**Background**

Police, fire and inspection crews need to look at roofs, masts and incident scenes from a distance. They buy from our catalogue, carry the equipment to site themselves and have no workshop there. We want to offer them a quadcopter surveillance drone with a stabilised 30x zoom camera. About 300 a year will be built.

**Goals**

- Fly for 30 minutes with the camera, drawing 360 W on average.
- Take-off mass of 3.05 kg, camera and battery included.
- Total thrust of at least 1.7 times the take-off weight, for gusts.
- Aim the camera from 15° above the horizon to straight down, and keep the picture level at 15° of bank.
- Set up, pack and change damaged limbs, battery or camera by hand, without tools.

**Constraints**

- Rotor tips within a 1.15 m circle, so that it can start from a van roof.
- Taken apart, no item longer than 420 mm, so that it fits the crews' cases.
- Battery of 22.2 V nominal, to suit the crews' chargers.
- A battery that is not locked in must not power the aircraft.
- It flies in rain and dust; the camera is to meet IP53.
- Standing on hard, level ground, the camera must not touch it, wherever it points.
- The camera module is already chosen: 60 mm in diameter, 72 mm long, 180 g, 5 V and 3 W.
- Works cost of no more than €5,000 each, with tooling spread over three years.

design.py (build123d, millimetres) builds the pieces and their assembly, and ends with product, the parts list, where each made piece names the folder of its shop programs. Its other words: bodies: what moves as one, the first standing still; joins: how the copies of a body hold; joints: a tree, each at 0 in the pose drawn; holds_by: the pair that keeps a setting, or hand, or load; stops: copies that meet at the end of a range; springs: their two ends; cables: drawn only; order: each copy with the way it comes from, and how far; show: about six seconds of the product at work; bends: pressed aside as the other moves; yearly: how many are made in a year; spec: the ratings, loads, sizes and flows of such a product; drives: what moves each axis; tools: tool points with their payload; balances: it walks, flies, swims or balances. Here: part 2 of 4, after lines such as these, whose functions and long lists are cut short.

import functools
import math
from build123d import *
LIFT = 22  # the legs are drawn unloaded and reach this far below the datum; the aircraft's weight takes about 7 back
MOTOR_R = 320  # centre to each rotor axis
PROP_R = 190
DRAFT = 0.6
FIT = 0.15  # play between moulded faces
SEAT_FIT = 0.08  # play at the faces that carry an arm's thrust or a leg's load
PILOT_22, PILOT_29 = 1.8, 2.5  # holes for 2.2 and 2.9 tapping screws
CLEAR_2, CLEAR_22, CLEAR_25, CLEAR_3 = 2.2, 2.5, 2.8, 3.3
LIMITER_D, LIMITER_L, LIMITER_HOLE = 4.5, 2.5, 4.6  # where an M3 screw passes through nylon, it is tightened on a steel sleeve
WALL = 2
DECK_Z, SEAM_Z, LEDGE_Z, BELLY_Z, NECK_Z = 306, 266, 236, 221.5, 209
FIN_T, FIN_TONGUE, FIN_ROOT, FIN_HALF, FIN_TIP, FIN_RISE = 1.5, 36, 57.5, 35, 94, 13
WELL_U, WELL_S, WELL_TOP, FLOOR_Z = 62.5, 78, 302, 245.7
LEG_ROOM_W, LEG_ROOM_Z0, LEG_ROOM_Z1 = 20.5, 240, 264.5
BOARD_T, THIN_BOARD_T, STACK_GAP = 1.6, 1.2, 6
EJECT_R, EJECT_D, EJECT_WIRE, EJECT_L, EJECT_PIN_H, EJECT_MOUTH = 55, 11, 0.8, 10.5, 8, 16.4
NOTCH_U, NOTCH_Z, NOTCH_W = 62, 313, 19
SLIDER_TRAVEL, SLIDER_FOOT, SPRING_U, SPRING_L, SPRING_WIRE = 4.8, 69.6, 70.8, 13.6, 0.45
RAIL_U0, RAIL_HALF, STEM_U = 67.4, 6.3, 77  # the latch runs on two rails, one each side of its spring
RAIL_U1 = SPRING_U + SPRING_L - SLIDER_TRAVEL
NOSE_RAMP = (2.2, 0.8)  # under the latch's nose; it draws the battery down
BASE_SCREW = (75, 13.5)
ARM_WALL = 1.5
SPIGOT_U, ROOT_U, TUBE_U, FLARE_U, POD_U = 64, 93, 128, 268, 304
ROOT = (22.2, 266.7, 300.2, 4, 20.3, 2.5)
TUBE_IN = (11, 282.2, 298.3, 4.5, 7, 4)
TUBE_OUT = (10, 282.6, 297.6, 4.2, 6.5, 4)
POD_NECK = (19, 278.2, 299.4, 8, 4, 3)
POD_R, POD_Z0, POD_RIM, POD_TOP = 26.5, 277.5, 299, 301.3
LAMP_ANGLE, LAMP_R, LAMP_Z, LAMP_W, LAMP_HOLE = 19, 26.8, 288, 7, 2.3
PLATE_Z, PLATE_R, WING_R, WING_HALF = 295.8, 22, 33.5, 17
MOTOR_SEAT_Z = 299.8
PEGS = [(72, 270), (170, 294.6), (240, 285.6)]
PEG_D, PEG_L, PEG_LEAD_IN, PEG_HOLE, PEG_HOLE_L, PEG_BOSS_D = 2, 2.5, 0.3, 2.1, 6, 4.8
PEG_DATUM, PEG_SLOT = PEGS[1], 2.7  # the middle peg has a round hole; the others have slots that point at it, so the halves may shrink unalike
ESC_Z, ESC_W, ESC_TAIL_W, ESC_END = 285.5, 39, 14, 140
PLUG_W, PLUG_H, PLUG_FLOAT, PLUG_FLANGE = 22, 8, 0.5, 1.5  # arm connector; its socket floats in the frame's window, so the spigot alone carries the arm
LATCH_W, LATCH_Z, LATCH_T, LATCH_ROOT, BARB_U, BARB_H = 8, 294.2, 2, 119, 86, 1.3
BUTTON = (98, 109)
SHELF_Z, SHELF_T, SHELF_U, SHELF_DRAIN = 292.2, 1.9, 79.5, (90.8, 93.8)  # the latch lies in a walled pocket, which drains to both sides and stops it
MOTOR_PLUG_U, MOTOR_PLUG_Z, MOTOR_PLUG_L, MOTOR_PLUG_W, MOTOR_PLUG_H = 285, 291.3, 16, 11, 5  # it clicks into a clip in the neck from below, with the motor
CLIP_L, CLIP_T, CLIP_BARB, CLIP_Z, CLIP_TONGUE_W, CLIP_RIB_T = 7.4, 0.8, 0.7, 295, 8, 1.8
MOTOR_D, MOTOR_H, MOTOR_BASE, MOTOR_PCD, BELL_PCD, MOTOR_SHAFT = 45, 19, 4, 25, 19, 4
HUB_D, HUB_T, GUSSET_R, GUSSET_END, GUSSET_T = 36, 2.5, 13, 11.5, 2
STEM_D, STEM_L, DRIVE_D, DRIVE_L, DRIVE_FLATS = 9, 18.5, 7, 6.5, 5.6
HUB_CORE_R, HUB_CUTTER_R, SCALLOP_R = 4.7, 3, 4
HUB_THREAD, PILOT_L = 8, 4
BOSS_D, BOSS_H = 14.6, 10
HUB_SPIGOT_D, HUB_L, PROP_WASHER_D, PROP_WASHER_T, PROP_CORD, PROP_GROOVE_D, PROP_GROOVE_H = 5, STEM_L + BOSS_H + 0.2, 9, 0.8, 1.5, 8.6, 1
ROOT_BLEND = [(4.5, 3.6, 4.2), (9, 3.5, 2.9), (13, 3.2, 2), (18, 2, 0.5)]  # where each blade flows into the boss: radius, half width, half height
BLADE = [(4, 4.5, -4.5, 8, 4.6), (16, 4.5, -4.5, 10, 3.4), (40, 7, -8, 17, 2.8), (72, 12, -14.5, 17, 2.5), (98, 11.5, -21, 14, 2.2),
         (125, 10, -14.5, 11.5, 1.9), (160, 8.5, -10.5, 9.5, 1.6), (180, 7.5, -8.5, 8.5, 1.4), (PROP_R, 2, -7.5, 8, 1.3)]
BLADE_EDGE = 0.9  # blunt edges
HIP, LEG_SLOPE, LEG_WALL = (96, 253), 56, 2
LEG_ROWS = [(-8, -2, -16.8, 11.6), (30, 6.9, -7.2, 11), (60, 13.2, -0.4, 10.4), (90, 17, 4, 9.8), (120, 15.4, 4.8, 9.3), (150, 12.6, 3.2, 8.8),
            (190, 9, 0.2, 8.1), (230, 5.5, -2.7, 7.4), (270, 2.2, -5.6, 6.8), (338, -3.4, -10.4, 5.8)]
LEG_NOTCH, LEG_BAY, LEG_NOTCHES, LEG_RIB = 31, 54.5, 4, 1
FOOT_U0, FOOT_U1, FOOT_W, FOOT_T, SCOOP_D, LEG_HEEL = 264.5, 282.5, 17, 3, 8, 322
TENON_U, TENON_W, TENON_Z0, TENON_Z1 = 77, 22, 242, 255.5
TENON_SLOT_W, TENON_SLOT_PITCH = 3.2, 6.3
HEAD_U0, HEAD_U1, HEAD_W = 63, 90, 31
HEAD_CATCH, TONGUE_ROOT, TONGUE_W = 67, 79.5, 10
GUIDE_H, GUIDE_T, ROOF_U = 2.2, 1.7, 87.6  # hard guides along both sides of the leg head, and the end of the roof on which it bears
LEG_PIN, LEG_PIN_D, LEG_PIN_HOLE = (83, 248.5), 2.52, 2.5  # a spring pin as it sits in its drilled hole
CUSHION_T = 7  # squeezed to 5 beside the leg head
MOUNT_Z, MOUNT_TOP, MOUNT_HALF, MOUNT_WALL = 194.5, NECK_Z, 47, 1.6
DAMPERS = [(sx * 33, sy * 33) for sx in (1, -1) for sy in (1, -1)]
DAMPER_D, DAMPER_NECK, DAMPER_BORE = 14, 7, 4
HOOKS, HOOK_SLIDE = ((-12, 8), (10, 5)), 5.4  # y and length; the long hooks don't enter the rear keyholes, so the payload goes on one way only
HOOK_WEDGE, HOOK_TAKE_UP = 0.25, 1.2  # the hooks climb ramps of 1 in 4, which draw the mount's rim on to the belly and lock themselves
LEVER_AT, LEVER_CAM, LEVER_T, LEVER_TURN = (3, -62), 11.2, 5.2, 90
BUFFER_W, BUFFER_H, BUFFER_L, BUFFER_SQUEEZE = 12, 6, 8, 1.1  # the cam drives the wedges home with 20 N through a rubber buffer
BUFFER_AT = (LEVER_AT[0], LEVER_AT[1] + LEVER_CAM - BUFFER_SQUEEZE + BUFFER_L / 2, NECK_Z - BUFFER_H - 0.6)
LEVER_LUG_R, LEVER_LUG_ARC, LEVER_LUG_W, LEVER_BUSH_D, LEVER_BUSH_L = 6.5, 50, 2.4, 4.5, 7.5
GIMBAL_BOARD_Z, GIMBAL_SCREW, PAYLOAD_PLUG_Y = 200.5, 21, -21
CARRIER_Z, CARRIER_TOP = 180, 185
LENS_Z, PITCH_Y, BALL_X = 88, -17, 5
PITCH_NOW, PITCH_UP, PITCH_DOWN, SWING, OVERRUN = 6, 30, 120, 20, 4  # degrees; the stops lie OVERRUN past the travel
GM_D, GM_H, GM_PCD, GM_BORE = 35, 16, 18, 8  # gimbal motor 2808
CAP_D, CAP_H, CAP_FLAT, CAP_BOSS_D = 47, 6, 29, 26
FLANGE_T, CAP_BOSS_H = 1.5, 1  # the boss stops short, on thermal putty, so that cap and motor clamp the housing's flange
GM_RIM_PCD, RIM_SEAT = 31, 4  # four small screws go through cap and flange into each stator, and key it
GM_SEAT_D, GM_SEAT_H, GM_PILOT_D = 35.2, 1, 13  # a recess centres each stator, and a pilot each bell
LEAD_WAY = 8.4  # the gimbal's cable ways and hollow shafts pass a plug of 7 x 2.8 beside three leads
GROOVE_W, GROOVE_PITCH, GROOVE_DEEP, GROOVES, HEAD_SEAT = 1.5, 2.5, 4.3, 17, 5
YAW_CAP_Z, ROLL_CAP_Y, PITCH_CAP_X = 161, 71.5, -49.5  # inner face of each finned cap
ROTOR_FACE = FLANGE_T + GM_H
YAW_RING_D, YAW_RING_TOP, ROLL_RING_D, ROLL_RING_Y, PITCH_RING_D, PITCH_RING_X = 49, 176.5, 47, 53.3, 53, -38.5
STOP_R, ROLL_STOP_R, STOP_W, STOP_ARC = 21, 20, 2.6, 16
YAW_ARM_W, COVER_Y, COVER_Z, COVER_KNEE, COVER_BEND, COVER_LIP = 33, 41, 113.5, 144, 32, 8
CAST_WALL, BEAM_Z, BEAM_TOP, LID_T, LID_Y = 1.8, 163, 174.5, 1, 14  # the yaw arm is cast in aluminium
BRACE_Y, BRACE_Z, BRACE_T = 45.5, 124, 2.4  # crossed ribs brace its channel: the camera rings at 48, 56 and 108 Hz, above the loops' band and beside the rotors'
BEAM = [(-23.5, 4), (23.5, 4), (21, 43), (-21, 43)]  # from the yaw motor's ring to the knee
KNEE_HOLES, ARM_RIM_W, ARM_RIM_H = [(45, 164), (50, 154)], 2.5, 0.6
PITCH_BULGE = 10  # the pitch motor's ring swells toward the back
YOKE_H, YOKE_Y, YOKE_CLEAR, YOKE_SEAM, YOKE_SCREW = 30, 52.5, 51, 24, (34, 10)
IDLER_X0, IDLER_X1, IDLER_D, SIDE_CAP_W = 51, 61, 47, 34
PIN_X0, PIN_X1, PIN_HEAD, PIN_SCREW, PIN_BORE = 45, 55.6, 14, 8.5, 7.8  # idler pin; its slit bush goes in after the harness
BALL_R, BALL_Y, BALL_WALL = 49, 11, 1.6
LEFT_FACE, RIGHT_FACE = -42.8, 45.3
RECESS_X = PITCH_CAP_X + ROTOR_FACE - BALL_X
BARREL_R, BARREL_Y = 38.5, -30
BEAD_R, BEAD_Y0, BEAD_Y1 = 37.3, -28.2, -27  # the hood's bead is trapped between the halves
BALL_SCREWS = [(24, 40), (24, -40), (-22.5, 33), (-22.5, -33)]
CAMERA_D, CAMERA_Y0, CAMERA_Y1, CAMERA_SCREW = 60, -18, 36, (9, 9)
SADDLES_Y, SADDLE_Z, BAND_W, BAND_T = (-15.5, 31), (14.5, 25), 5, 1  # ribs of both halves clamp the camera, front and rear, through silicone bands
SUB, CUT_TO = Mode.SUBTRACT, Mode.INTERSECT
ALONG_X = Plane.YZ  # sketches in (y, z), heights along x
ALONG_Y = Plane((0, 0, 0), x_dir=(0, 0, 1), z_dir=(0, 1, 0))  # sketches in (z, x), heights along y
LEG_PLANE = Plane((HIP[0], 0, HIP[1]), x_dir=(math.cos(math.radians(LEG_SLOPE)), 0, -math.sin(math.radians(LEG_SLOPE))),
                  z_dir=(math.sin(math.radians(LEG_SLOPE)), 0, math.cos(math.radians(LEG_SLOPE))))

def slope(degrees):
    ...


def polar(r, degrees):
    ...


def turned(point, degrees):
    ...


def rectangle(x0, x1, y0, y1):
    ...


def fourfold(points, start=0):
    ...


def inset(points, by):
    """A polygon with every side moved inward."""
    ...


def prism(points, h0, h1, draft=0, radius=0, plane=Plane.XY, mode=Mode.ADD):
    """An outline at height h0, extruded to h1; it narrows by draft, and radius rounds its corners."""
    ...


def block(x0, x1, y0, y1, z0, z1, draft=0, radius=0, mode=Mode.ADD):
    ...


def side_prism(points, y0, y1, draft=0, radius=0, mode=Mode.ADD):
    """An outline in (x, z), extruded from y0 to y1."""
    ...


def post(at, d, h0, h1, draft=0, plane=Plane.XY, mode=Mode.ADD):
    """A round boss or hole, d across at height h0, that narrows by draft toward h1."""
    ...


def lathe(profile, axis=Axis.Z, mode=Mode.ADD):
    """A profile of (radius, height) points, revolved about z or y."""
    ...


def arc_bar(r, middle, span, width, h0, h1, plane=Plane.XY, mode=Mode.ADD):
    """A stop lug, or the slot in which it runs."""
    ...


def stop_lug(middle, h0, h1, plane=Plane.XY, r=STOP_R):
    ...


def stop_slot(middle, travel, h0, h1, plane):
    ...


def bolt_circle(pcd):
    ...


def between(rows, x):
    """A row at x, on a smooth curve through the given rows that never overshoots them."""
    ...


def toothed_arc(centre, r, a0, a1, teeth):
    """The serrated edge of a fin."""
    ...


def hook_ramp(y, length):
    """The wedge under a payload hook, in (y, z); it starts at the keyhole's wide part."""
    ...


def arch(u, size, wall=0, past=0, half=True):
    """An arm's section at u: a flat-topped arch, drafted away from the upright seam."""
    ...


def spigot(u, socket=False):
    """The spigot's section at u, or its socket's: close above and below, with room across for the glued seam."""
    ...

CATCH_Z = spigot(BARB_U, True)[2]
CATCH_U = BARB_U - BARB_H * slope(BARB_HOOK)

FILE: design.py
def make_eject_spring():
    return sleeve(EJECT_D, EJECT_D - 2 * EJECT_WIRE, 0, EJECT_L)


def make_latch_base():
    roof = NOTCH_Z - 2.4
    with BuildPart() as base:
        prism([(67.2, -19), (78, -19), (86, -10), (86, 10), (78, 19), (67.2, 19)], DECK_Z, NOTCH_Z - 0.2)
        chamfer(base.edges().group_by(Axis.Z)[-1].filter_by(lambda e: e.center().X > 68), 2)
        block(66, SPRING_U + SPRING_L, -RAIL_HALF - FIT, RAIL_HALF + FIT, DECK_Z, roof, mode=SUB)
        block(66, STEM_U + SLIDER_TRAVEL + 0.5, -4.3, 4.3, roof, NOTCH_Z, mode=SUB)
        post((0, DECK_Z + 2.3), 2.6, SPRING_U + SPRING_L, SPRING_U + SPRING_L - 2.5, 5, ALONG_X)  # seats the spring
        for s in (1, -1):
            post((BASE_SCREW[0], s * BASE_SCREW[1]), PILOT_22, DECK_Z, NOTCH_Z - 1.4, mode=SUB)
            for u in (70, 76):  # pin holes in its sides
                post((DECK_Z + 3.5, u), 1.5, s * 19, s * 17, plane=ALONG_Y, mode=SUB)
    return base.part


def make_battery_latch():
    """The eject springs hold the cap's ledge against its nose, and its rails against their roof; its play lies underneath."""
    half, tip, foot, roof = NOTCH_W / 2 - 0.5, NOTCH_U + 0.3, DECK_Z + 0.25, NOTCH_Z - 2.4
    with BuildPart() as latch:
        side_prism([(tip, NOTCH_Z), (84, NOTCH_Z), (83, 316.5), (70.5, 321), (67.8, 321), (tip, 315)], -half, half)
        fillet(latch.edges().filter_by(lambda e: e.center().Z > NOTCH_Z + 0.5), 1)
        side_prism([(tip, NOTCH_Z), (tip + NOSE_RAMP[0], NOTCH_Z), (tip, NOTCH_Z + NOSE_RAMP[1])], -half, half, mode=SUB)
        block(SLIDER_FOOT, STEM_U, -4, 4, foot, NOTCH_Z + 1)
        block(RAIL_U0, RAIL_U1, -RAIL_HALF, RAIL_HALF, foot, roof)
        for u0, u1 in ((RAIL_U0, SLIDER_FOOT), (SPRING_U, RAIL_U1)):  # rooms for the deck's stop and for the spring
            block(u0, u1, -2.3, 2.3, DECK_Z, roof, mode=SUB)
    return latch.part


def make_latch_spring():
    with BuildPart() as spring:
        post((0, 0), 4, 0, SPRING_L)
        post((0, 0), 4 - 2 * SPRING_WIRE, 0, SPRING_L, mode=SUB)
    return spring.part


# Arms

def blend(a, b, shares):
    return tuple(p + (q - p) * k for p, q, k in zip(a, b, shares))


@functools.cache
def arm_skin(wall=0):
    """The half of an arm on the +y side, or with a wall the room inside it."""
    past = 1 if wall else 0
    steps = [k / 7 for k in range(8)]
    root = [(ROOT_U + (TUBE_U - ROOT_U) * t, blend(TUBE_IN, ROOT, [(1 - t) ** n for n in (2.2, 1.6, 3, 1, 2, 1)])) for t in steps]
    ease = lambda t: t * t * (3 - 2 * t)
    neck = [(FLARE_U + (POD_U - FLARE_U) * t, blend(TUBE_OUT, POD_NECK, (t * t, ease(t), ease(t), t * t, ease(t), t))) for t in steps]
    end = SPIGOT_U + wall
    with BuildPart() as skin:
        for rows in ([(end, spigot(end)), root[0]], root, [root[-1], neck[0]], neck):
            loft([arch(u, size, wall, past) for u, size in rows], ruled=len(rows) == 2)
        split(bisect_by=Plane((end + 0.02, 0, 0), z_dir=(1, -slope(DRAFT), 0)))
        with BuildPart(mode=Mode.PRIVATE) as pod:
            with BuildSketch(Plane.XZ) as profile:
                with BuildLine():
                    if wall:
                        Polyline((0, POD_Z0 - 1), (POD_R - wall, POD_Z0 - 1), (POD_R - wall, POD_RIM - wall + 0.2), (0, POD_TOP - wall - 0.3), close=True)
                    else:
                        Polyline((0, POD_TOP), (0, POD_Z0 - 0.5), (POD_R, POD_Z0), (POD_R, POD_RIM))
                        ThreePointArc((POD_R, POD_RIM), (POD_R / 2, POD_TOP - 0.7), (0, POD_TOP))
                make_face()
                if not wall:
                    fillet(profile.vertices().filter_by(lambda v: v.X > 1), 1)
            revolve(axis=Axis.Z)
            if not wall:  # a facet for the lamp, and the ridge along the seam
                facet = lambda t: turned((LAMP_R, t), LAMP_ANGLE)
                side_prism([(15, POD_Z0 + 0.6), (28.8, POD_Z0 + 1), (28.8, POD_RIM - 1), (15, POD_TOP + 0.1), (-15, POD_TOP + 0.3), (-15, POD_Z0 + 5)], -2.2, 2.2, radius=1.5)
                with BuildPart():
                    prism([(10, -1), (facet(-9.5)[0], -1), facet(-9.5), facet(7), polar(POD_R - 1, 50)], POD_Z0 + 0.5, POD_RIM - 1)
                    prism([(-2, POD_Z0 + 0.6), (22, POD_Z0 + 1.4), (22, POD_RIM - 2), (-2, POD_RIM - 1.2)], 0, 40, plane=ALONG_X, mode=CUT_TO)
            split(bisect_by=Plane.XZ.offset(past), keep=Keep.BOTTOM)
        with Locations((MOTOR_R, 0)):
            add(pod.part)
    return skin.part


def lamp_plane(side):
    return Plane((MOTOR_R + polar(LAMP_R, LAMP_ANGLE)[0], side * polar(LAMP_R, LAMP_ANGLE)[1], LAMP_Z), x_dir=(0, 0, 1), z_dir=(*polar(1, side * LAMP_ANGLE), 0))


POD_SCREWS = [(MOTOR_R + x, y) for x, y in bolt_circle(MOTOR_PCD) if y > 0]


def arm_notches(mode):
    """Openings on the seam for the latch's button and barb, for both plugs, and for water to drain."""
    for u0, u1 in (BUTTON, (BARB_U - 4, BARB_U)):
        block(u0 - 0.4, u1 + 0.4, 0, LATCH_W / 2 + 0.3, LATCH_Z + 2, WELL_TOP, mode=mode)
    block(SPIGOT_U - 1, SPIGOT_U + ARM_WALL + 0.2, 0, PLUG_W / 2 + 0.1, ESC_Z - PLUG_H - 0.1, ESC_Z + 0.1, mode=mode)
    block(ROOF_U + 0.1, ROOF_U + 2.1, 0, 3, ROOT[1] - 1, ROOT[1] + ARM_WALL + 0.5, mode=mode)
    block(MOTOR_PLUG_U - MOTOR_PLUG_L / 2 - 0.5, MOTOR_R - POD_R + 4, 0, MOTOR_PLUG_W / 2 + 0.2, POD_Z0 - 1, TUBE_OUT[1] + 2.5, mode=mode)

@functools.cache
def arm_half():
    """What both halves share, drawn on the +y side."""
    top = PLATE_Z + FIN_T
    with BuildPart() as inside:
        for z in (ESC_Z - 1.45, ESC_Z + THIN_BOARD_T + 0.05):  # groove for the speed controller
            block(SPIGOT_U + 1, ROOT_U - 5, ESC_W / 2 - 1.2, ROOT[0], z, z + 1.4)
        side_prism(rectangle(LATCH_ROOT - 1.5, LATCH_ROOT + 7.5, LATCH_Z - 1.3, TUBE_IN[2]), 14, 0, DRAFT)  # holds the latch's root
        for u0, u1, z in ((SHELF_U, LATCH_ROOT, SHELF_Z), (SHELF_U, SHELF_U + SHELF_T, WELL_TOP), (LATCH_ROOT - SHELF_T, LATCH_ROOT, LATCH_Z - 1)):  # the pocket's floor and end walls
            side_prism(rectangle(u0, u1, SHELF_Z - SHELF_T, z), ROOT[0], 0, DRAFT)
        side_prism(rectangle(ESC_END + 0.1, ESC_END + 1.7, TUBE_IN[1], ESC_Z + 1.8), 14, 0, DRAFT)  # end stop of the board
        half, low = MOTOR_PLUG_W / 2, MOTOR_PLUG_Z - MOTOR_PLUG_H / 2
        with BuildPart():  # two ribs seat the motor's plug, and hold the clip by its tongues
            for s in (1, -1):
                u = MOTOR_PLUG_U + s * CLIP_L / 2
                side_prism(rectangle(u + s * 0.1, u + s * CLIP_RIB_T, low + 1, POD_TOP), 16, 0, DRAFT)
            prism(rectangle(-1, half + 0.1, low, low + MOTOR_PLUG_H + 0.1), FLARE_U, POD_U, plane=ALONG_X, mode=SUB)
            side_prism(rectangle(FLARE_U, POD_U, CLIP_Z - 0.1, CLIP_Z + CLIP_T + 0.1), 0, CLIP_TONGUE_W / 2 + 0.1, DRAFT, mode=SUB)
        for u, z in PEGS:
            post((z, u), PEG_BOSS_D, ROOT[0], 0, DRAFT, ALONG_Y)
        for x, y in POD_SCREWS:
            side_prism(rectangle(x - 3.9, x + 3.9, top - 0.02, POD_TOP), POD_R, y - 3.8, DRAFT)  # holds a sleeve, on which the cooling plate bears
        add(arm_skin(ARM_WALL / 2), mode=CUT_TO)
    with BuildPart() as half:
        add(arm_skin())
        add(arm_skin(ARM_WALL), mode=SUB)
        add(inside.part)
        block(LATCH_ROOT - 2, LATCH_ROOT + 6.05, 0, LATCH_W / 2 + 0.1, LATCH_Z - 0.05, LATCH_Z + LATCH_T + 0.05, mode=SUB)
        block(LATCH_ROOT - 0.05, LATCH_ROOT + 6.05, 0, LATCH_W / 2 + 2.1, LATCH_Z - 0.05, LATCH_Z + LATCH_T + 0.05, mode=SUB)
        arm_notches(SUB)
        side_prism(rectangle(*SHELF_DRAIN, SHELF_Z - 0.2, SHELF_Z + 1.4), 14, ROOT[0], mode=SUB)
        block(MOTOR_R - WING_HALF - 0.2, MOTOR_R + WING_HALF + 0.2, 12, POD_R + 1, PLATE_Z - 0.1, top, mode=SUB)  # slot for the cooling plate
        for x, y in POD_SCREWS:
            side_prism(rectangle(x - 3.4, x + 3.4, MOTOR_SEAT_Z - (POD_R - y + 2.8) * slope(DRAFT), POD_TOP + 2), POD_R, y - 3.2, DRAFT, mode=SUB)  # recess for the screw's head
    return half.part


def arm_moulding(side):
    """The left half (side 1) has pegs, and the right half (side -1) their hole and slots."""
    with BuildPart() as half:
        add(arm_half())
        for u, z in PEGS:
            if side > 0:
                post((z, u), PEG_D, PEG_LEAD_IN - PEG_L, 0.1, plane=ALONG_Y)
                post((z, u), PEG_D, PEG_LEAD_IN - PEG_L, -PEG_L, 45, ALONG_Y)
            elif (u, z) == PEG_DATUM:
                post((z, u), PEG_HOLE, 0, PEG_HOLE_L, DRAFT, ALONG_Y, SUB)
            else:
                with BuildSketch(ALONG_Y):
                    with Locations((z, u)):
                        SlotOverall(PEG_SLOT, PEG_HOLE, rotation=math.degrees(math.atan2(PEG_DATUM[0] - u, PEG_DATUM[1] - z)))
                extrude(amount=PEG_HOLE_L, taper=DRAFT, mode=SUB)
        if side < 0:
            mirror(about=Plane.XZ, mode=Mode.REPLACE)
    return half.part


def arm_holes(side):
    """Mouth, direction, diameter and depth of the holes for the motor's screws and the lamp's lead."""
    lamp = lamp_plane(side)
    return [*(((x, side * y, MOTOR_SEAT_Z), (0, 0, -1), LIMITER_HOLE, 4.5) for x, y in POD_SCREWS), (tuple(lamp.from_local_coords((LAMP_HOLE, 0, 0))), tuple(-lamp.z_dir), 2, 5)]


def arm(side):
    with BuildPart() as half:
        add(arm_moulding(side))
        for at, way, d, depth in arm_holes(side):
            post((0, 0), d, -0.5, depth, plane=Plane(at, z_dir=way), mode=SUB)
    return half.part


def make_arm_left():
    return arm(1)


def make_arm_right():
    return arm(-1)


def make_arm_latch():
    """It bends between button and root only, and lies close under the catch so that a pull on the arm does not lever it open."""
    half, top = LATCH_W / 2, LATCH_Z + LATCH_T
    crest = CATCH_Z + BARB_H
    with BuildPart() as latch:
        block(BARB_U - 4, LATCH_ROOT, -half, half, LATCH_Z, top)
        block(LATCH_ROOT, LATCH_ROOT + 6, -half - 2, half + 2, LATCH_Z, top)
        block(BARB_U - 1, BUTTON[0] + 1, -half, half, top, top + 1.5, DRAFT)
        block(BARB_U - 4, BARB_U + 0.1, -half, half, top, crest, DRAFT)
        side_prism([(BARB_U, top + 1.5), (CATCH_U, CATCH_Z - 0.3), (CATCH_U - 0.05, CATCH_Z), (BARB_U - 0.05, crest), (BARB_U + 1, crest), (BARB_U + 1, top + 1.5)], -half, half, mode=SUB)  # hook
        block(*BUTTON, -half, half, top, 303, DRAFT)
        side_prism([(BARB_U - 4.5, crest - 2), (BARB_U - 1, crest), (BARB_U - 4.5, crest + 1)], -half, half, mode=SUB)  # lead-in
        side_prism([(BUTTON[0], 303), (BUTTON[0] + 8, 301.8), (BUTTON[1] + 0.5, 299), (BUTTON[1] + 0.5, 304), (BUTTON[0], 304)], -half, half, mode=SUB)
        block(BUTTON[0] + 1.6, BUTTON[1] - 2, -half + 1.6, half - 1.6, LATCH_Z, 299.5, DRAFT, mode=SUB)
    return latch.part


def make_plug_clip():
    """Its fingers spread 0.7 with 4 N each; the barbs have a ramp on both sides, so the plug comes out again at a pull of 20 N."""
    half, low, top = MOTOR_PLUG_W / 2, MOTOR_PLUG_Z - MOTOR_PLUG_H / 2, CLIP_Z + CLIP_T
    inner, end = half + 0.1, MOTOR_PLUG_L / 2 + 0.1
    finger = [(inner + CLIP_T, top), (inner + CLIP_T, low - 2.2), (inner, low - 2.2), (half - CLIP_BARB, low - 0.8), (half - CLIP_BARB, low - 0.55), (inner, low + 0.05), (inner, CLIP_Z)]
    with BuildPart() as clip:
        prism(finger + [(-v, z) for v, z in finger[::-1]], -CLIP_L / 2, CLIP_L / 2, plane=ALONG_X)
        block(-end - CLIP_T, end + CLIP_T, -CLIP_TONGUE_W / 2, CLIP_TONGUE_W / 2, CLIP_Z, top)
        for s in (1, -1):  # a lip at each end, above the wires, holds the plug lengthways
            block(s * end, s * (end + CLIP_T), -CLIP_TONGUE_W / 2, CLIP_TONGUE_W / 2, MOTOR_PLUG_Z + 1.3, top)
    return clip.part


def cooling_plate_outline():
    r = 22
    reach = math.degrees(math.asin(WING_HALF / r))
    wing = [turned(p, 90) for p in toothed_arc(WING_R - r, r, -reach, reach, 11)]
    shoulder = math.sqrt(PLATE_R ** 2 - WING_HALF ** 2)
    half = [(PLATE_R - 1, -5), (PLATE_R - 1, 5), (wing[0][0], shoulder), *wing, (-wing[0][0], shoulder)]
    return half + [(-x, -y) for x, y in half]


def make_cooling_plate():
    with BuildPart() as plate:
        prism(cooling_plate_outline(), 0, FIN_T)
        post((0, 0), 10, 0, FIN_T, mode=SUB)
        for at in bolt_circle(MOTOR_PCD):
            post(at, CLEAR_3, 0, FIN_T, mode=SUB)
    return plate.part


def make_arm_gasket():
    with BuildPart() as gasket:
        x, y = (size / 2 + PLUG_FLANGE + PLUG_FLOAT for size in (PLUG_W, PLUG_H))
        block(-x - 3.5, x + 3.5, -y - 3.5, y + 3.5, 0, 2, radius=3)
        block(-x, x, -y, y, 0, 2, mode=SUB)
    return gasket.part


# Rotors

def hub_profile():
    end = STEM_L + DRIVE_L
    return [(0, 0), (HUB_D / 2, 0), (HUB_D / 2, HUB_T), (GUSSET_R, HUB_T), (STEM_D / 2, GUSSET_END), (STEM_D / 2, STEM_L),
            (DRIVE_D / 2, STEM_L), (DRIVE_D / 2, end - 0.4), (DRIVE_D / 2 - 0.4, end), (HUB_SPIGOT_D / 2, end), (HUB_SPIGOT_D / 2, HUB_L - 0.2), (HUB_SPIGOT_D / 2 - 0.2, HUB_L), (0, HUB_L)]


def make_propeller_hub():
    end = STEM_L + DRIVE_L
    with BuildPart() as hub:
        lathe(hub_profile())
        with BuildSketch(Plane.XY.offset(HUB_T)) as pockets:
            Rectangle(2 * HUB_D, 2 * HUB_D)
            Circle(HUB_CORE_R, mode=SUB)
            with PolarLocations(0, 2, angular_range=180):
                Rectangle(2 * HUB_D, GUSSET_T, mode=SUB)
            fillet(pockets.vertices().filter_by(lambda v: math.hypot(v.X, v.Y) < STEM_D), HUB_CUTTER_R)
        extrude(amount=GUSSET_END, mode=SUB)
        for at, notch in zip(bolt_circle(BELL_PCD), bolt_circle(HUB_D)):
            post(at, CLEAR_25, 0, HUB_T, mode=SUB)
            post(notch, 2 * SCALLOP_R, 0, HUB_T, mode=SUB)
        for s in (1, -1):
            block(-5, 5, s * DRIVE_FLATS / 2, s * 5, STEM_L, end, mode=SUB)
        post((0, 0), MOTOR_SHAFT + 0.02, 0, PILOT_L, mode=SUB)
        post((0, 0), 3.8, 0, PILOT_L + 0.55, mode=SUB)
        post((0, 0), 3, HUB_L - HUB_THREAD, HUB_L, mode=SUB)  # M3
        post((0, 0), 2.5, HUB_L - HUB_THREAD - 2.45, HUB_L, mode=SUB)
    return hub.part


def blade_stations(hand):
    """Radius, leading edge and trailing edge (y, z), and thickness; hand 1 turns anticlockwise."""
    for k in range(20):
        r, lead, trail, angle, thick = between(BLADE, BLADE[0][0] + (PROP_R - BLADE[0][0]) * k / 19)
        yield r, (hand * lead, lead * slope(angle) - thick / 4), (hand * trail, trail * slope(angle) - thick / 4), thick


def propeller(hand):
    """Each is balanced to 0.5 g mm, which leaves 0.2 N at 6000 rpm."""
    e, top = BLADE_EDGE / 2, BOSS_H / 2
    with BuildPart() as blade:
        for r, (y0, z0), (y1, z1), thick in blade_stations(hand):
            with BuildSketch(ALONG_X.offset(r)):
                with BuildLine():
                    Polyline((y0, z0 + e), (y0, z0 - e), (y1, z1 - e), (y1, z1 + e))
                    Bezier((y0, z0 + e), (0.7 * y0 + 0.3 * y1, 0.7 * z0 + 0.3 * z1 + e + 2 * (thick - BLADE_EDGE)), (y1, z1 + e))
                make_face()
        loft()
        for r, half_w, half_h in ROOT_BLEND:
            with BuildSketch(ALONG_X.offset(r)):
                with Locations((0, -0.6)):
                    Ellipse(half_w, half_h)
        loft()
    with BuildPart() as prop:
        lathe([(0, -top), (BOSS_D / 2 - 2, -top), (BOSS_D / 2 - 0.1, -top + 1.5), (BOSS_D / 2, -1), (BOSS_D / 2 - 0.1, top - 0.8), (BOSS_D / 2 - 0.8, top), (0, top)])
        with PolarLocations(0, 2):
            add(blade.part)
        with BuildSketch(Plane.XY.offset(top)):
            Circle(DRIVE_D / 2 + 0.05)
            Rectangle(2 * DRIVE_D, DRIVE_FLATS + 0.1, mode=CUT_TO)
        extrude(amount=-DRIVE_L - 0.3, mode=SUB)
        post((0, 0), HUB_SPIGOT_D + 0.1, -top, top, mode=SUB)
        post((0, 0), PROP_GROOVE_D, -top, PROP_GROOVE_H - top, 3, mode=SUB)
    return prop.part


def make_propeller_ccw():
    return propeller(1)


def make_propeller_cw():
    return propeller(-1)


# Legs

def leg_stations():
    return [between(LEG_ROWS, LEG_ROWS[0][0] + (LEG_ROWS[-1][0] - LEG_ROWS[0][0]) * k / 16) for k in range(17)]


@functools.cache
def leg_skin(wall=0):
    """The bowed channel, or with a wall the room inside it."""
    with BuildPart() as skin:
        for x, face, rim, half in leg_stations():
            crown, top, low = half - 0.09 * (face - rim) - wall, face - wall, rim - 2 * bool(wall)
            foot, edge = crown + 0.09 * (top - low), 1.2 if not wall else 0.6
            with BuildSketch(Plane(LEG_PLANE.from_local_coords((x, 0, 0)), x_dir=(0, 1, 0), z_dir=LEG_PLANE.x_dir)):
                Polygon((-foot, low), (foot, low), (crown + 0.1, top - edge), (crown - edge, top), (-crown + edge, top), (-crown - 0.1, top - edge), align=None)
        loft()
    return skin.part


SHOULDER_U = HEAD_U1 + 0.2
TENON = [(TENON_U + 2.5, TENON_Z1), (TENON_U, TENON_Z1 - 1.65), (TENON_U, TENON_Z0), (SHOULDER_U, TENON_Z0), (SHOULDER_U, TENON_Z1)]
COLLAR = [(SHOULDER_U, TENON_Z1), (SHOULDER_U, 239), (HEAD_U1 + 3, 238), (99.5, 251), (HIP[0], TENON_Z1)]
FOOT = [(u, z - LIFT) for u, z in ((FOOT_U0 + 4, FOOT_T), (FOOT_U0, 0.3), (FOOT_U0 + 0.1, 0), (FOOT_U1, 0), (FOOT_U1, FOOT_T - 1), (FOOT_U1 - 1, FOOT_T))]
SCOOP_AT = (FOOT_U0 + 10, 0)


def leg_pockets(wall, mode):
    """The open side of the channel."""
    with BuildPart(mode=Mode.PRIVATE) as channel:
        add(leg_skin(wall))
        prism(rectangle(7.5, LEG_HEEL, -20, 20), -30, 30, 1, plane=LEG_PLANE, mode=CUT_TO)
        post(SCOOP_AT, SCOOP_D + 2 * wall, -LIFT, 30 - LIFT, mode=SUB)
    add(channel.part, mode=mode)


def tenon_slots(mode):
    for v in (-TENON_SLOT_PITCH, 0, TENON_SLOT_PITCH):
        prism(rectangle(-8.5, 6, v - TENON_SLOT_W / 2, v + TENON_SLOT_W / 2), -24, -3.5, DRAFT, plane=LEG_PLANE, mode=mode)


def leg_notches(mode):
    """The notches down the outer face, and the row of pockets in the collar."""
    for v in (-9, -3, 3, 9):
        prism(rectangle(-1.2, 2, v - 1.8, v + 1.8), 3, -1.5, 2, plane=LEG_PLANE, mode=mode)
    for k in range(LEG_NOTCHES):
        x = LEG_NOTCH + k * LEG_BAY
        _, face, _, half = between(LEG_ROWS, x)
        prism(rectangle(x - 3.3, x + 3.3, -half * 0.55, half * 0.55), face + 2, face - 3.5, 3, plane=LEG_PLANE, mode=mode)


def leg_moulding():
    with BuildPart() as pockets:
        leg_pockets(LEG_WALL, Mode.ADD)
        for k in range(LEG_NOTCHES):  # a lattice of ribs, a bay from each notch
            x = LEG_NOTCH + k * LEG_BAY
            last = k == LEG_NOTCHES - 1
            ribs = [((x - 4, 0), (x + 4, 0))] + [((x + 3, 0), (x + 30, s * 10)) for s in (1, -1)]
            ribs += [((x + 27, -12), (x + 27, 12))] + [((x + LEG_BAY - 3, 0), (x + 25, s * 10)) for s in (1, -1) if not last]
            for a, b in ribs:
                n = Vector(a[1] - b[1], b[0] - a[0]).normalized() * (LEG_RIB / 2 + 0.15)
                face = between(LEG_ROWS, x + 15)[1]
                prism([(p[0] + s * n.X, p[1] + s * n.Y) for p, s in ((a, 1), (b, 1), (b, -1), (a, -1))], face + 8, face - 22, 0.55, plane=LEG_PLANE, mode=SUB)
    with BuildPart() as collar:
        side_prism(COLLAR, -20, 20)
        prism(rectangle(-40, 40, -14.5, 14.5), -24, 6, 1, plane=LEG_PLANE, mode=CUT_TO)
    with BuildPart() as tenon:
        side_prism(TENON, -20, 20)
        prism(rectangle(-40, 40, -TENON_W / 2, TENON_W / 2), -3, -24, DRAFT, plane=LEG_PLANE, mode=CUT_TO)
    with BuildPart() as foot:
        block(FOOT_U0, FOOT_U1, -FOOT_W / 2, FOOT_W / 2, -LIFT, FOOT_T - LIFT, 8, 2)
        side_prism(FOOT, -20, 20, mode=CUT_TO)
    with BuildPart() as leg:
        add(leg_skin())
        block(HEAD_U1 + 2, FOOT_U1, -20, 20, 1 - LIFT, HIP[1], mode=CUT_TO)
        add([collar.part, tenon.part, foot.part])
        add(pockets.part, mode=SUB)
        tenon_slots(SUB)
        leg_notches(SUB)
        post(SCOOP_AT, SCOOP_D, FOOT_T - LIFT, 40, mode=SUB)
    return leg.part


def make_leg():
    with BuildPart() as leg:
        add(leg_moulding())
        post(LEG_PIN[::-1], LEG_PIN_HOLE, -20, 20, plane=ALONG_Y, mode=SUB)
    return leg.part


def tongue_slits(mode):
    for s in (1, -1):
        prism(rectangle(s * TONGUE_W / 2, s * (TONGUE_W / 2 + 1.4), LEG_ROOM_Z0 - 2, TENON_Z0 + 0.6), HEAD_U0 - 1, TONGUE_ROOT, DRAFT, plane=ALONG_X, mode=mode)


def comb_slots(mode):
    for v in (-9.4, 0, 9.4):
        prism(rectangle(v - 3.4, v + 3.4, 257.6, 270), 100, HEAD_U0 + 1.6, DRAFT, plane=ALONG_X, mode=mode)


def tongue_relief(mode):
    """The strip of the underside behind the barb, which is drafted the other way."""
    z = LEG_ROOM_Z0 + SEAT_FIT + (HEAD_U1 - HEAD_CATCH) * slope(DRAFT) + 0.03
    rise, half = (HEAD_U1 + 1 - HEAD_CATCH) * slope(DRAFT), TONGUE_W / 2 + 0.7
    prism(rectangle(-half - rise, half + rise, z - 8, z + rise), HEAD_U1 + 1, HEAD_CATCH, DRAFT, plane=ALONG_X, mode=mode)


def leg_head_moulding():
    """It tapers as its socket does, so that it bears at both ends."""
    half, z1 = HEAD_W / 2, LEG_ROOM_Z1 - SEAT_FIT
    z0 = LEG_ROOM_Z0 + SEAT_FIT + (HEAD_U1 - HEAD_CATCH) * slope(DRAFT)
    with BuildPart() as head:
        for end in (HEAD_U0, 99):
            prism(rectangle(-half, half, LEG_ROOM_Z0 + SEAT_FIT, z1), HEAD_U1, end, DRAFT, plane=ALONG_X)
        side_prism([(HEAD_U1, 230), (HEAD_U1, 255.7), (97, 255.7), (97.5, 258), (95, 261), (91.5, z1 - 0.2), (91.5, 270), (105, 270), (105, 230)], -20, 20, mode=SUB)
        comb_slots(SUB)
        prism(rectangle(-TENON_W / 2 - 0.1, TENON_W / 2 + 0.1, TENON_Z0 - 0.12, TENON_Z1 + 0.12), HEAD_U1, HEAD_U0 + 1.6, 0.5, plane=ALONG_X, mode=SUB)
        tongue_relief(SUB)
        tongue_slits(SUB)
        block(HEAD_U0, HEAD_U0 + 2, -TONGUE_W / 2 - 1, TONGUE_W / 2 + 1, TENON_Z0 + 0.1, TENON_Z0 + 2.2, mode=SUB)
        barb = [(HEAD_CATCH + 1.2, z0 + 0.2), (HEAD_CATCH, z0 - 1.2), (HEAD_CATCH - 0.8, z0 - 1.2), (HEAD_U0 + 0.1, z0 + 0.2)]
        side_prism(barb, -TONGUE_W / 2 + 0.2, TONGUE_W / 2 - 0.2)  # its ramp lets go at a pull of about 25 N
        for s in (1, -1):
            prism([(HEAD_U0, s * (half - 2.2)), (HEAD_CATCH - 0.2, s * (half + 0.1)), (HEAD_U0, s * (half + 0.1))], z0 - 1, z1 + 1, mode=SUB)  # lead-in between the guides
    return head.part


def make_leg_head():
    with BuildPart() as head:
        add(leg_head_moulding())
        post(LEG_PIN[::-1], LEG_PIN_HOLE, -20, 20, plane=ALONG_Y, mode=SUB)
    return head.part


def leg_cushion_outline():
    return rectangle(72, HEAD_U1, LEG_ROOM_Z0 + 4.5, LEG_ROOM_Z1 - GUIDE_H - 0.7)


def make_leg_cushion():
    with BuildPart() as cushion:
        prism(leg_cushion_outline(), 0, CUSHION_T, radius=4)
    return cushion.part


# Payload mount

def mount_outline(wall):
    with BuildSketch() as outline:
        Polygon(*inset(fourfold([(MOUNT_HALF, -20), (MOUNT_HALF, 20)]), wall), align=None)
        with Locations(*DAMPERS):
            Circle(11.5 - wall)
    return outline.sketch


def make_payload_mount():
    floor, belly, (x, y, z) = MOUNT_Z + 2, NECK_Z + WALL, BUFFER_AT
    with BuildPart() as mount:
        extrude(mount_outline(0).moved(Pos(0, 0, MOUNT_Z)), MOUNT_TOP - MOUNT_Z)
        extrude(mount_outline(MOUNT_WALL).moved(Pos(0, 0, floor)), MOUNT_TOP - floor, mode=SUB)
        block(x - BUFFER_W / 2 - 1.7, x + BUFFER_W / 2 + 1.7, LEVER_AT[1] + LEVER_CAM + HOOK_TAKE_UP, y + BUFFER_L / 2 + MOUNT_WALL, MOUNT_Z, MOUNT_TOP, radius=1)  # holds the buffer
        block(x - BUFFER_W / 2 - 0.2, x + BUFFER_W / 2 + 0.2, y - BUFFER_L / 2, y + BUFFER_L / 2, z, MOUNT_TOP, mode=SUB)
        for s in (1, -1):
            for at, length in HOOKS:
                x0, x1, x2 = s * (MOUNT_HALF - MOUNT_WALL - 0.6), s * MOUNT_HALF, s * (MOUNT_HALF + 2.7)
                side_prism([(x0, floor), (s * (MOUNT_HALF - 1), floor), (s * (MOUNT_HALF - 1), MOUNT_TOP), (x1, MOUNT_TOP), (x1, belly + 0.2), (x2, belly + 0.2), (x2, belly + 3.1), (x1, belly + 4.1), (x0, belly + 4.1)],
                           at - length / 2, at + length / 2)
                prism(hook_ramp(at, length), x1, x2, plane=ALONG_X, mode=SUB)
        for at in DAMPERS:
            post(at, DAMPER_NECK, MOUNT_Z, floor, mode=SUB)
        for at in fourfold([(GIMBAL_SCREW, GIMBAL_SCREW)]):
            post(at, 5, floor, GIMBAL_BOARD_Z)
            post(at, PILOT_22, MOUNT_Z, GIMBAL_BOARD_Z, mode=SUB)
        post((0, 0), 10, MOUNT_Z, floor, mode=SUB)
    return mount.part


def make_payload_lever():
    with BuildPart() as lever:
        with BuildSketch():
            Circle(3.9)
            Polygon((3, 0), (3, LEVER_CAM - 0.6), (2.2, LEVER_CAM), (-2.2, LEVER_CAM), (-6, 6.5), (-10, 2), (-22, 3), (-22, -0.5), (-9, -2.5), (-8.5, -9), (1, -9), (3, -3), align=None)
        extrude(amount=LEVER_T)
        post((0, 0), LEVER_BUSH_D + 0.3, 0, LEVER_T, mode=SUB)
        arc_bar(LEVER_LUG_R, 180 + (LEVER_LUG_ARC - LEVER_TURN) / 2, LEVER_LUG_ARC + LEVER_TURN - 3, LEVER_LUG_W + 0.4, LEVER_T - 2.3, LEVER_T, mode=SUB)
    return lever.part


def make_damper():
    low, high = CARRIER_TOP + 1 - CARRIER_Z, MOUNT_Z - CARRIER_Z
    neck = DAMPER_NECK / 2
    with BuildPart() as damper:
        with BuildSketch(Plane.XZ):
            with BuildLine():
                Polyline((5.2, low), (neck, low), (neck, 0), (5.5, 0), (5, -1.4), (DAMPER_BORE / 2, -1.4), (DAMPER_BORE / 2, high + 3.6), (4.2, high + 3.6), (5, high + 2), (neck, high + 2), (neck, high), (4.6, high))
                ThreePointArc((4.6, high), (DAMPER_D / 2, (low + high) / 2 - 0.8), (5.2, low))
            make_face()
        revolve(axis=Axis.Z)
    return damper.part


def carrier_outline():
    with BuildSketch() as outline:
        Polygon(*fourfold([(37, -24.5), (30, -13), (30, 13), (37, 24.5)]), align=None)
        with Locations(*DAMPERS):
            Circle(9.5)
        with Locations(*DAMPERS):
            Circle(DAMPER_NECK / 2, mode=SUB)
    return outline.sketch


def make_yaw_carrier():
    seat = YAW_CAP_Z + ROTOR_FACE
    with BuildPart() as carrier:
        extrude(carrier_outline().moved(Pos(0, 0, CARRIER_Z)), CARRIER_TOP - CARRIER_Z)
        post((0, 0), 46, CARRIER_TOP, MOUNT_Z - 2)
        post((0, 0), GM_D + 10, seat, CARRIER_Z)
        post((0, 0), GM_PILOT_D - 0.1, seat, seat - 1, 3)
        post((0, 0), 43, seat + 3, MOUNT_Z, mode=SUB)
        with PolarLocations(0, 4):
            block(22, 31, -9, 9, seat, CARRIER_Z + 0.5, radius=2)
        post((0, 0), GM_BORE + 1, seat - 1, CARRIER_TOP, mode=SUB)
        for at in bolt_circle(GM_PCD):
            post(at, CLEAR_25, seat, CARRIER_TOP, mode=SUB)
        stop_lug(270, YAW_RING_TOP - 2, seat)
    return carrier.part


def make_damper_plate():
    with BuildPart() as plate:
        extrude(carrier_outline(), 1)
        post((0, 0), 46.4, 0, 1, mode=SUB)
    return plate.part


# Gimbal

YAW_PLANE = Plane((0, 0, YAW_CAP_Z), x_dir=(0, 1, 0), z_dir=(0, 0, 1))  # z runs from cap to rotor, x is the way of the leads
ROLL_PLANE = Plane((0, ROLL_CAP_Y, LENS_Z), x_dir=(0, 0, 1), z_dir=(0, -1, 0))
PITCH_PLANE = Plane((PITCH_CAP_X, PITCH_Y, LENS_Z), x_dir=(0, 1, 0), z_dir=(1, 0, 0))


def motor_room(plane, bore, depth, mode):
    """A gimbal motor's room, with the hole for the cap's boss."""
    post((0, 0), bore, FLANGE_T + GM_SEAT_H, depth, plane=plane, mode=mode)
    post((0, 0), CAP_BOSS_D + 0.4, 0, depth, plane=plane, mode=mode)


def motor_seat(plane):
    """The motor's base stands in a recess, and clamps the flange under it against the finned cap."""
    post((0, 0), GM_SEAT_D, FLANGE_T, FLANGE_T + GM_SEAT_H, plane=plane, mode=SUB)
    for at in bolt_circle(GM_RIM_PCD):
        post(at, CLEAR_2, 0, FLANGE_T, plane=plane, mode=SUB)


def lead_way(plane, depth, mode):
    prism(rectangle(GM_D / 2 - 1, 30, -LEAD_WAY / 2, LEAD_WAY / 2), FLANGE_T, depth, plane=plane, mode=mode)


ARM_KNEE = (COVER_Y - COVER_LIP * math.sin(math.radians(COVER_BEND)) - 0.3, COVER_KNEE + COVER_LIP * math.cos(math.radians(COVER_BEND)) + 1)
ARM_SIDE = [(0, YAW_CAP_Z), (28, YAW_CAP_Z), (28, ARM_KNEE[1]), ARM_KNEE, (COVER_Y, COVER_KNEE + 0.6), (COVER_Y, COVER_Z - 0.5), (ROLL_RING_Y, COVER_Z - 0.5), (ROLL_RING_Y, LENS_Z),
            (ROLL_CAP_Y, LENS_Z), (ROLL_CAP_Y, 116), (44, BEAM_TOP), (0, BEAM_TOP)]

ARM_PLAN = [(YAW_ARM_W / 2, -40), (YAW_ARM_W / 2, 43), (YAW_ARM_W / 2 - 5, 75), (5 - YAW_ARM_W / 2, 75), (-YAW_ARM_W / 2, 43), (-YAW_ARM_W / 2, -40)]


def ring_room(plane, d, stop_r, depth):
    """The inside of a cast ring, less the two ribs that stop the joint."""
    with BuildPart() as room:
        motor_room(plane, d - 2 * CAST_WALL, depth, Mode.ADD)
        lead_way(plane, depth, Mode.ADD)
        for s in (1, -1):
            rib = rectangle(stop_r - STOP_W / 2 - 0.2, d / 2, s * (STOP_W / 2 + 0.3), s * (STOP_W / 2 + 0.3 + CAST_WALL))
            prism([turned(at, 180 + s * (SWING + OVERRUN + STOP_ARC / 2)) for at in rib], 0, depth, plane=plane, mode=SUB)
    return room.part


def yaw_core():
    """What is drawn out upward: the yaw motor's room, and the beam's pocket, which opens into the channel."""
    half, front, back, top = YAW_ARM_W / 2 - CAST_WALL, ARM_SIDE[1][0] + CAST_WALL, BEAM[2][1] - CAST_WALL, YAW_RING_TOP + 40
    with BuildPart() as core:
        prism(inset(BEAM, CAST_WALL), BEAM_Z + CAST_WALL, top, radius=5 - CAST_WALL)
        block(-half, half, LID_Y, back, YAW_CAP_Z + CAST_WALL, top)
        block(-half, half, front, back, ARM_KNEE[1] + CAST_WALL, top)
        block(-half, half, ARM_KNEE[0], back, ARM_KNEE[1], top)
        post((0, 0), YAW_RING_D, YAW_CAP_Z, top, mode=SUB)
        block(-30, 30, 0, LID_Y + CAST_WALL, YAW_CAP_Z, top, mode=SUB)
        add(ring_room(YAW_PLANE, YAW_RING_D, STOP_R, top - YAW_CAP_Z))
    return core.part


def roll_core():
    """What is drawn out forward: the roll motor's room, and the channel behind the cover."""
    (y0, z0), (y1, z1) = ARM_SIDE[-3:-1]
    back = lambda z: y0 + (y1 - y0) * (z - z0) / (z1 - z0) - 1.1 * CAST_WALL
    floor, front = COVER_Z - 0.5 + CAST_WALL, -70
    with BuildPart() as core:
        prism([(front, floor), (back(z0), floor), (back(z0), z0), (back(ARM_KNEE[1]), ARM_KNEE[1]), (front, ARM_KNEE[1])], -YAW_ARM_W / 2, YAW_ARM_W / 2, plane=ALONG_X)
        prism(inset([(x, y if y > 0 else 2 * front) for x, y in ARM_PLAN], CAST_WALL), 0, MOUNT_Z, mode=CUT_TO)
        add(ring_room(ROLL_PLANE, ROLL_RING_D, ROLL_STOP_R, ROLL_CAP_Y - front))
        block(-YAW_ARM_W, YAW_ARM_W, back(z0), ROLL_CAP_Y, z0 - 1, BEAM_TOP, mode=SUB)
        for x in (-YAW_ARM_W / 2, YAW_ARM_W / 2):
            side_prism([(x, BRACE_Z - BRACE_T), (x, BRACE_Z), (-x, ARM_KNEE[1] + BRACE_T), (-x, ARM_KNEE[1])], BRACE_Y, ROLL_CAP_Y, mode=SUB)
    return core.part


def lid_outline(more=0):
    with BuildSketch() as outline:
        Polygon(*inset(BEAM, -more), align=None)
        fillet(outline.vertices(), 5 + more)
        Circle(YAW_RING_D / 2 + 0.1 * (not more), mode=SUB)
        Polygon(*rectangle(-30, 30, 0, LID_Y - more), align=None, mode=SUB)
    return outline.sketch


def yaw_arm_casting():
    half = YAW_ARM_W / 2
    with BuildPart() as arm:
        prism(ARM_SIDE, -half, half, plane=ALONG_X)
        prism(ARM_PLAN, 0, MOUNT_Z, mode=CUT_TO)
        fillet(arm.edges().filter_by(lambda e: e.center().Y > 50 and 120 < e.center().Z < 170), 2.5)
        edge = ARM_SIDE[3:6]
        prism(edge + [(y + ARM_RIM_W, z) for y, z in edge[::-1]], -half - ARM_RIM_H, half + ARM_RIM_H, plane=ALONG_X)  # rim along the cover
        prism(BEAM, BEAM_Z, BEAM_TOP, radius=5)
        post((0, 0), YAW_RING_D, 0, YAW_RING_TOP - YAW_CAP_Z, plane=YAW_PLANE)
        post((0, 0), ROLL_RING_D, 0, ROLL_CAP_Y - ROLL_RING_Y, plane=ROLL_PLANE)
        extrude(lid_outline(0.1).moved(Pos(0, 0, BEAM_TOP - LID_T)), LID_T, mode=SUB)
        add([yaw_core(), roll_core()], mode=SUB)
        for at in KNEE_HOLES:
            for s in (1, -1):
                post(at, 2.5, s * (half - 3), s * half, plane=ALONG_X, mode=SUB)
    return arm.part


def make_yaw_arm():
    with BuildPart() as arm:
        add(yaw_arm_casting())
        for plane in (YAW_PLANE, ROLL_PLANE):
            motor_seat(plane)
    return arm.part


def make_yaw_lid():
    with BuildPart() as lid:
        extrude(lid_outline(), LID_T)
    return lid.part


def make_arm_cover():
    """Flat part on z = 0 from x = 0, with its lip bent up."""
    flat, t = COVER_KNEE - COVER_Z, 1
    with BuildPart() as cover:
        with BuildSketch(Plane.XZ):
            with BuildLine():
                at = lambda r, a, on=0: (flat + r * math.sin(math.radians(a)) + on * math.cos(math.radians(a)), 2 * t - r * math.cos(math.radians(a)) + on * math.sin(math.radians(a)))
                Polyline(at(t, 0), (0, t), (0, 0), at(2 * t, 0))
                Polyline(at(t, COVER_BEND), at(t, COVER_BEND, COVER_LIP - 1), at(2 * t, COVER_BEND, COVER_LIP - 1), at(2 * t, COVER_BEND))
                for r in (t, 2 * t):
                    ThreePointArc(at(r, 0), at(r, COVER_BEND / 2), at(r, COVER_BEND))
            make_face()
        extrude(amount=YAW_ARM_W / 2, both=True)
    return cover.part


def finned_cap_profile():
    return [(0, -CAP_H), (CAP_FLAT / 2, -CAP_H), (CAP_D / 2, -1.3), (CAP_D / 2, 0), (CAP_BOSS_D / 2, 0), (CAP_BOSS_D / 2, CAP_BOSS_H - 0.3), (CAP_BOSS_D / 2 - 0.3, CAP_BOSS_H), (0, CAP_BOSS_H)]


CAP_HOLES = [(GM_PCD, HEAD_SEAT, CLEAR_25), (GM_RIM_PCD, RIM_SEAT, CLEAR_2)]


def make_finned_cap():
    floor = GROOVE_DEEP - CAP_H
    with BuildPart() as cap:
        lathe(finned_cap_profile())
        with GridLocations(0, GROOVE_PITCH, 1, GROOVES):
            block(-CAP_D / 2, CAP_D / 2, -GROOVE_W / 2, GROOVE_W / 2, -CAP_H, floor, mode=SUB)
        for pcd, seat, hole in CAP_HOLES:
            for at in bolt_circle(pcd):
                post(at, seat, -CAP_H, floor, mode=SUB)
                post(at, hole, floor, CAP_BOSS_H, mode=SUB)
    return cap.part


def make_yoke():
    """About the roll axis."""
    half, ball, face = YOKE_H / 2, (BALL_X, PITCH_Y + BALL_Y), ROLL_CAP_Y - ROTOR_FACE
    plan = [(PITCH_CAP_X + 1.5, YOKE_SEAM), (PITCH_CAP_X + 1.5, 35), (-22, YOKE_Y), (24, YOKE_Y), (IDLER_X1 - 1, 33), (IDLER_X1 - 1, PITCH_Y), (IDLER_X0, PITCH_Y), (IDLER_X0, YOKE_SEAM)]
    with BuildPart() as idler:
        post((PITCH_Y, 0), IDLER_D, IDLER_X0, IDLER_X1, plane=ALONG_X)
        fillet(idler.edges().sort_by(Axis.X)[-1], 3.5)
    with BuildPart() as yoke:
        prism(plan, -half, half)
        fillet(yoke.edges().filter_by(Axis.Z).filter_by(lambda e: e.center().Y > YOKE_SEAM + 1), 8)
        fillet(yoke.edges().filter_by(Plane.XY).filter_by(lambda e: e.center().Y > YOKE_SEAM + 0.1 or e.center().X > IDLER_X1 - 2), 2)
        post((0, 0), ROLL_RING_D - 2, YOKE_Y - 7, YOKE_Y, plane=ALONG_Y)
        with BuildPart(mode=SUB):
            post(ball, 2 * YOKE_CLEAR, -30, 30)
            block(-60, IDLER_X0, -60, 60, -30, 30, mode=CUT_TO)
        add(idler.part)
        post((0, 0), GM_D - 2, YOKE_Y, face, plane=ALONG_Y)
        post((0, 0), GM_PILOT_D - 0.1, face, face + 1, 3, ALONG_Y)
        stop_lug(180, YOKE_Y - 0.5, ROLL_RING_Y + 2, ALONG_Y, ROLL_STOP_R)
        prism([(-42.5, 20), (-42.5, 34), (-21, 50.8), (23, 50.8), (58, 31.8), (58, PITCH_Y), (53.5, PITCH_Y), (53.5, 16), (45, 29.5), (34, 39), (20, 45.3), (5, 46.7),
               (-10, 45.3), (-24, 39), (-38, 27), (-38, 20)], -LEAD_WAY / 2, LEAD_WAY / 2, mode=SUB)  # cable way
        prism([(-35, 29), (-35, 37.6), (-21, 49.8), (23, 49.8), (57.5, 31.2), (57.5, 8), (55.5, 8), (53.5, 16), (45, 29.5), (34, 39), (20, 45.3), (5, 46.7), (-10, 45.3), (-24, 39)],
              2.5 - half, half - 2.5, mode=SUB)  # hollow
        post((0, 0), GM_BORE + 2, YOKE_Y - 10, face + 1, plane=ALONG_Y, mode=SUB)
        for at in bolt_circle(GM_PCD):
            post(at, CLEAR_25, 40, face, plane=ALONG_Y, mode=SUB)
            post(at, 5.2, 40, face - 3.1, plane=ALONG_Y, mode=SUB)
        block(-42.7, -37, YOKE_SEAM, 37.7, -half + 1.6, half - 1.6, mode=SUB)  # mortise for the motor arm
        for s in (1, -1):
            post((YOKE_SCREW[0], s * YOKE_SCREW[1]), CLEAR_22, -50, -42, plane=ALONG_X, mode=SUB)
            post((YOKE_SCREW[0], s * YOKE_SCREW[1]), 4.8, -50, -44.2, plane=ALONG_X, mode=SUB)
        for d, x in ((10.2, IDLER_X0), (PIN_HEAD + 0.3, PIN_X1 - 1), (26, PIN_X1)):
            post((PITCH_Y, 0), d, x, IDLER_X1, plane=ALONG_X, mode=SUB)
        for s in (1, -1):  # the heads of two screws hold the idler pin in
            post((PITCH_Y, s * PIN_SCREW), PILOT_22, IDLER_X0, PIN_X1, plane=ALONG_X, mode=SUB)
        side = SIDE_CAP_W / 2 + 0.15
        prism(rectangle(PITCH_Y - side, PITCH_Y + side, -side, side), IDLER_X1 - 1, IDLER_X1, radius=12, plane=ALONG_X, mode=SUB)
    return yoke.part


def make_motor_arm():
    """About the roll axis."""
    half, plane = YOKE_H / 2, Plane((PITCH_CAP_X, PITCH_Y, 0), PITCH_PLANE.x_dir, PITCH_PLANE.z_dir)
    with BuildPart() as arm:
        block(PITCH_CAP_X + 1.5, PITCH_RING_X, PITCH_Y, YOKE_SEAM - 0.1, -half, half)
        fillet(arm.edges().filter_by(Axis.Y).group_by(Axis.X)[0], 2)
        post((0, 0), PITCH_RING_D, 0, PITCH_RING_X - PITCH_CAP_X, plane=plane)
        chamfer(arm.edges().filter_by(GeomType.CIRCLE).group_by(Axis.X)[0], 1)
        with BuildPart() as bulge:
            with BuildSketch(plane.offset(0.5)):
                with Locations((PITCH_BULGE / 2 + 0.25, 0)):
                    Ellipse((PITCH_RING_D + PITCH_BULGE - 0.5) / 2, PITCH_RING_D / 2 - 0.2)
            extrude(amount=PITCH_RING_X - PITCH_CAP_X - 0.5)
            chamfer(bulge.edges().group_by(Axis.X)[0], 0.8)
        block(-42.5, -37.2, YOKE_SEAM - 0.1, 37.5, -half + 1.8, half - 1.8)
        motor_room(plane, GM_D + 1.6, 12, SUB)
        motor_seat(plane)
        lead_way(plane, 7, SUB)
        prism([(-47, 8), (-47, 16), (-42.6, 23), (-42.6, 38), (-37, 38), (-37, 27), (-39.5, 24), (-39.5, 21), (-42, 8)], -LEAD_WAY / 2, LEAD_WAY / 2, mode=SUB)  # cable way
        stop_slot((PITCH_DOWN - PITCH_UP) / 2 + 180, PITCH_UP + PITCH_DOWN + 2 * OVERRUN, PITCH_RING_X - PITCH_CAP_X - 2.5, 12, plane)
        for s in (1, -1):
            post((YOKE_SCREW[0], s * YOKE_SCREW[1]), PILOT_22, -43, -37, plane=ALONG_X, mode=SUB)
    return arm.part


def make_side_cap():
    with BuildPart() as cap:
        block(-SIDE_CAP_W / 2, SIDE_CAP_W / 2, -SIDE_CAP_W / 2, SIDE_CAP_W / 2, 0, 1, radius=12)
    return cap.part


def idler_pin_profile():
    end = PIN_X1 - PIN_X0
    return [(PIN_BORE / 2, 0), (4.6, 0), (4.995, 0.4), (4.995, end - 1), (PIN_HEAD / 2, end - 1), (PIN_HEAD / 2, end), (PIN_BORE / 2, end)]


def make_idler_pin():
    with BuildPart() as pin:
        lathe(idler_pin_profile())
    return pin.part


# Camera ball

@functools.cache
def ball_skin(wall=0):
    with BuildPart() as skin:
        with Locations((0, BALL_Y, 0)):
            Sphere(BALL_R - wall, rotation=(0, 90, 0))
        post((0, 0), 2 * (BARREL_R - wall), BARREL_Y - 5, 0, plane=ALONG_Y)
        post((0, 0), PITCH_RING_D + 1 - 2 * wall, -15, LEFT_FACE + wall, 1.5, ALONG_X)
        post((0, 0), IDLER_D + 1 - 2 * wall, 15, RIGHT_FACE - wall, 1.5, ALONG_X)
        block(LEFT_FACE + wall, RIGHT_FACE - wall, BARREL_Y - wall, 70, -60, 60, mode=CUT_TO)
    return skin.part


def seam_room(depth, x0, x1, mode):
    """What lies more than depth inside the seam's outline, from x0 to x1."""
    post((BALL_Y, 0), 2 * (BALL_R - depth), x0, x1, DRAFT, ALONG_X, mode)
    prism(rectangle(BARREL_Y - 5, 0, depth - BARREL_R, BARREL_R - depth), x0, x1, DRAFT, plane=ALONG_X, mode=mode)


def bead_groove(mode):
    post((0, 0), 2 * (BEAD_R + 0.1), BEAD_Y0 - FIT, BEAD_Y1 + FIT, plane=ALONG_Y, mode=mode)


def ball_wells(mode):
    for at in BALL_SCREWS:
        post(at, 5.2, -35, -3, DRAFT, ALONG_X, mode)


def motor_recess(mode):
    post((0, 0), GM_D + 2, LEFT_FACE - 1, RECESS_X, 1, ALONG_X, mode)


def ball_bosses(d, x):
    """Screw bosses from x to the seam, each tied to the wall."""
    for y, z in BALL_SCREWS:
        post((y, z), d, x, 0, DRAFT, ALONG_X)
        prism(rectangle(y - d / 2 + 1, y + d / 2 - 1, z + math.copysign(1, z), z + math.copysign(9, z)), x, 0, DRAFT, plane=ALONG_X)


def camera_saddles(side):
    """Four ribs of a half, which squeeze the camera's bands by a quarter."""
    with BuildPart():
        for y in SADDLES_Y:
            for s in (1, -1):
                prism(rectangle(y - 0.85, y + 0.85, s * SADDLE_Z[0], s * SADDLE_Z[1]), side * 45, side * 10, 0.5, plane=ALONG_X)
        post((0, 0), CAMERA_D + 1.5 * BAND_T, CAMERA_Y0, CAMERA_Y1, plane=ALONG_Y, mode=SUB)
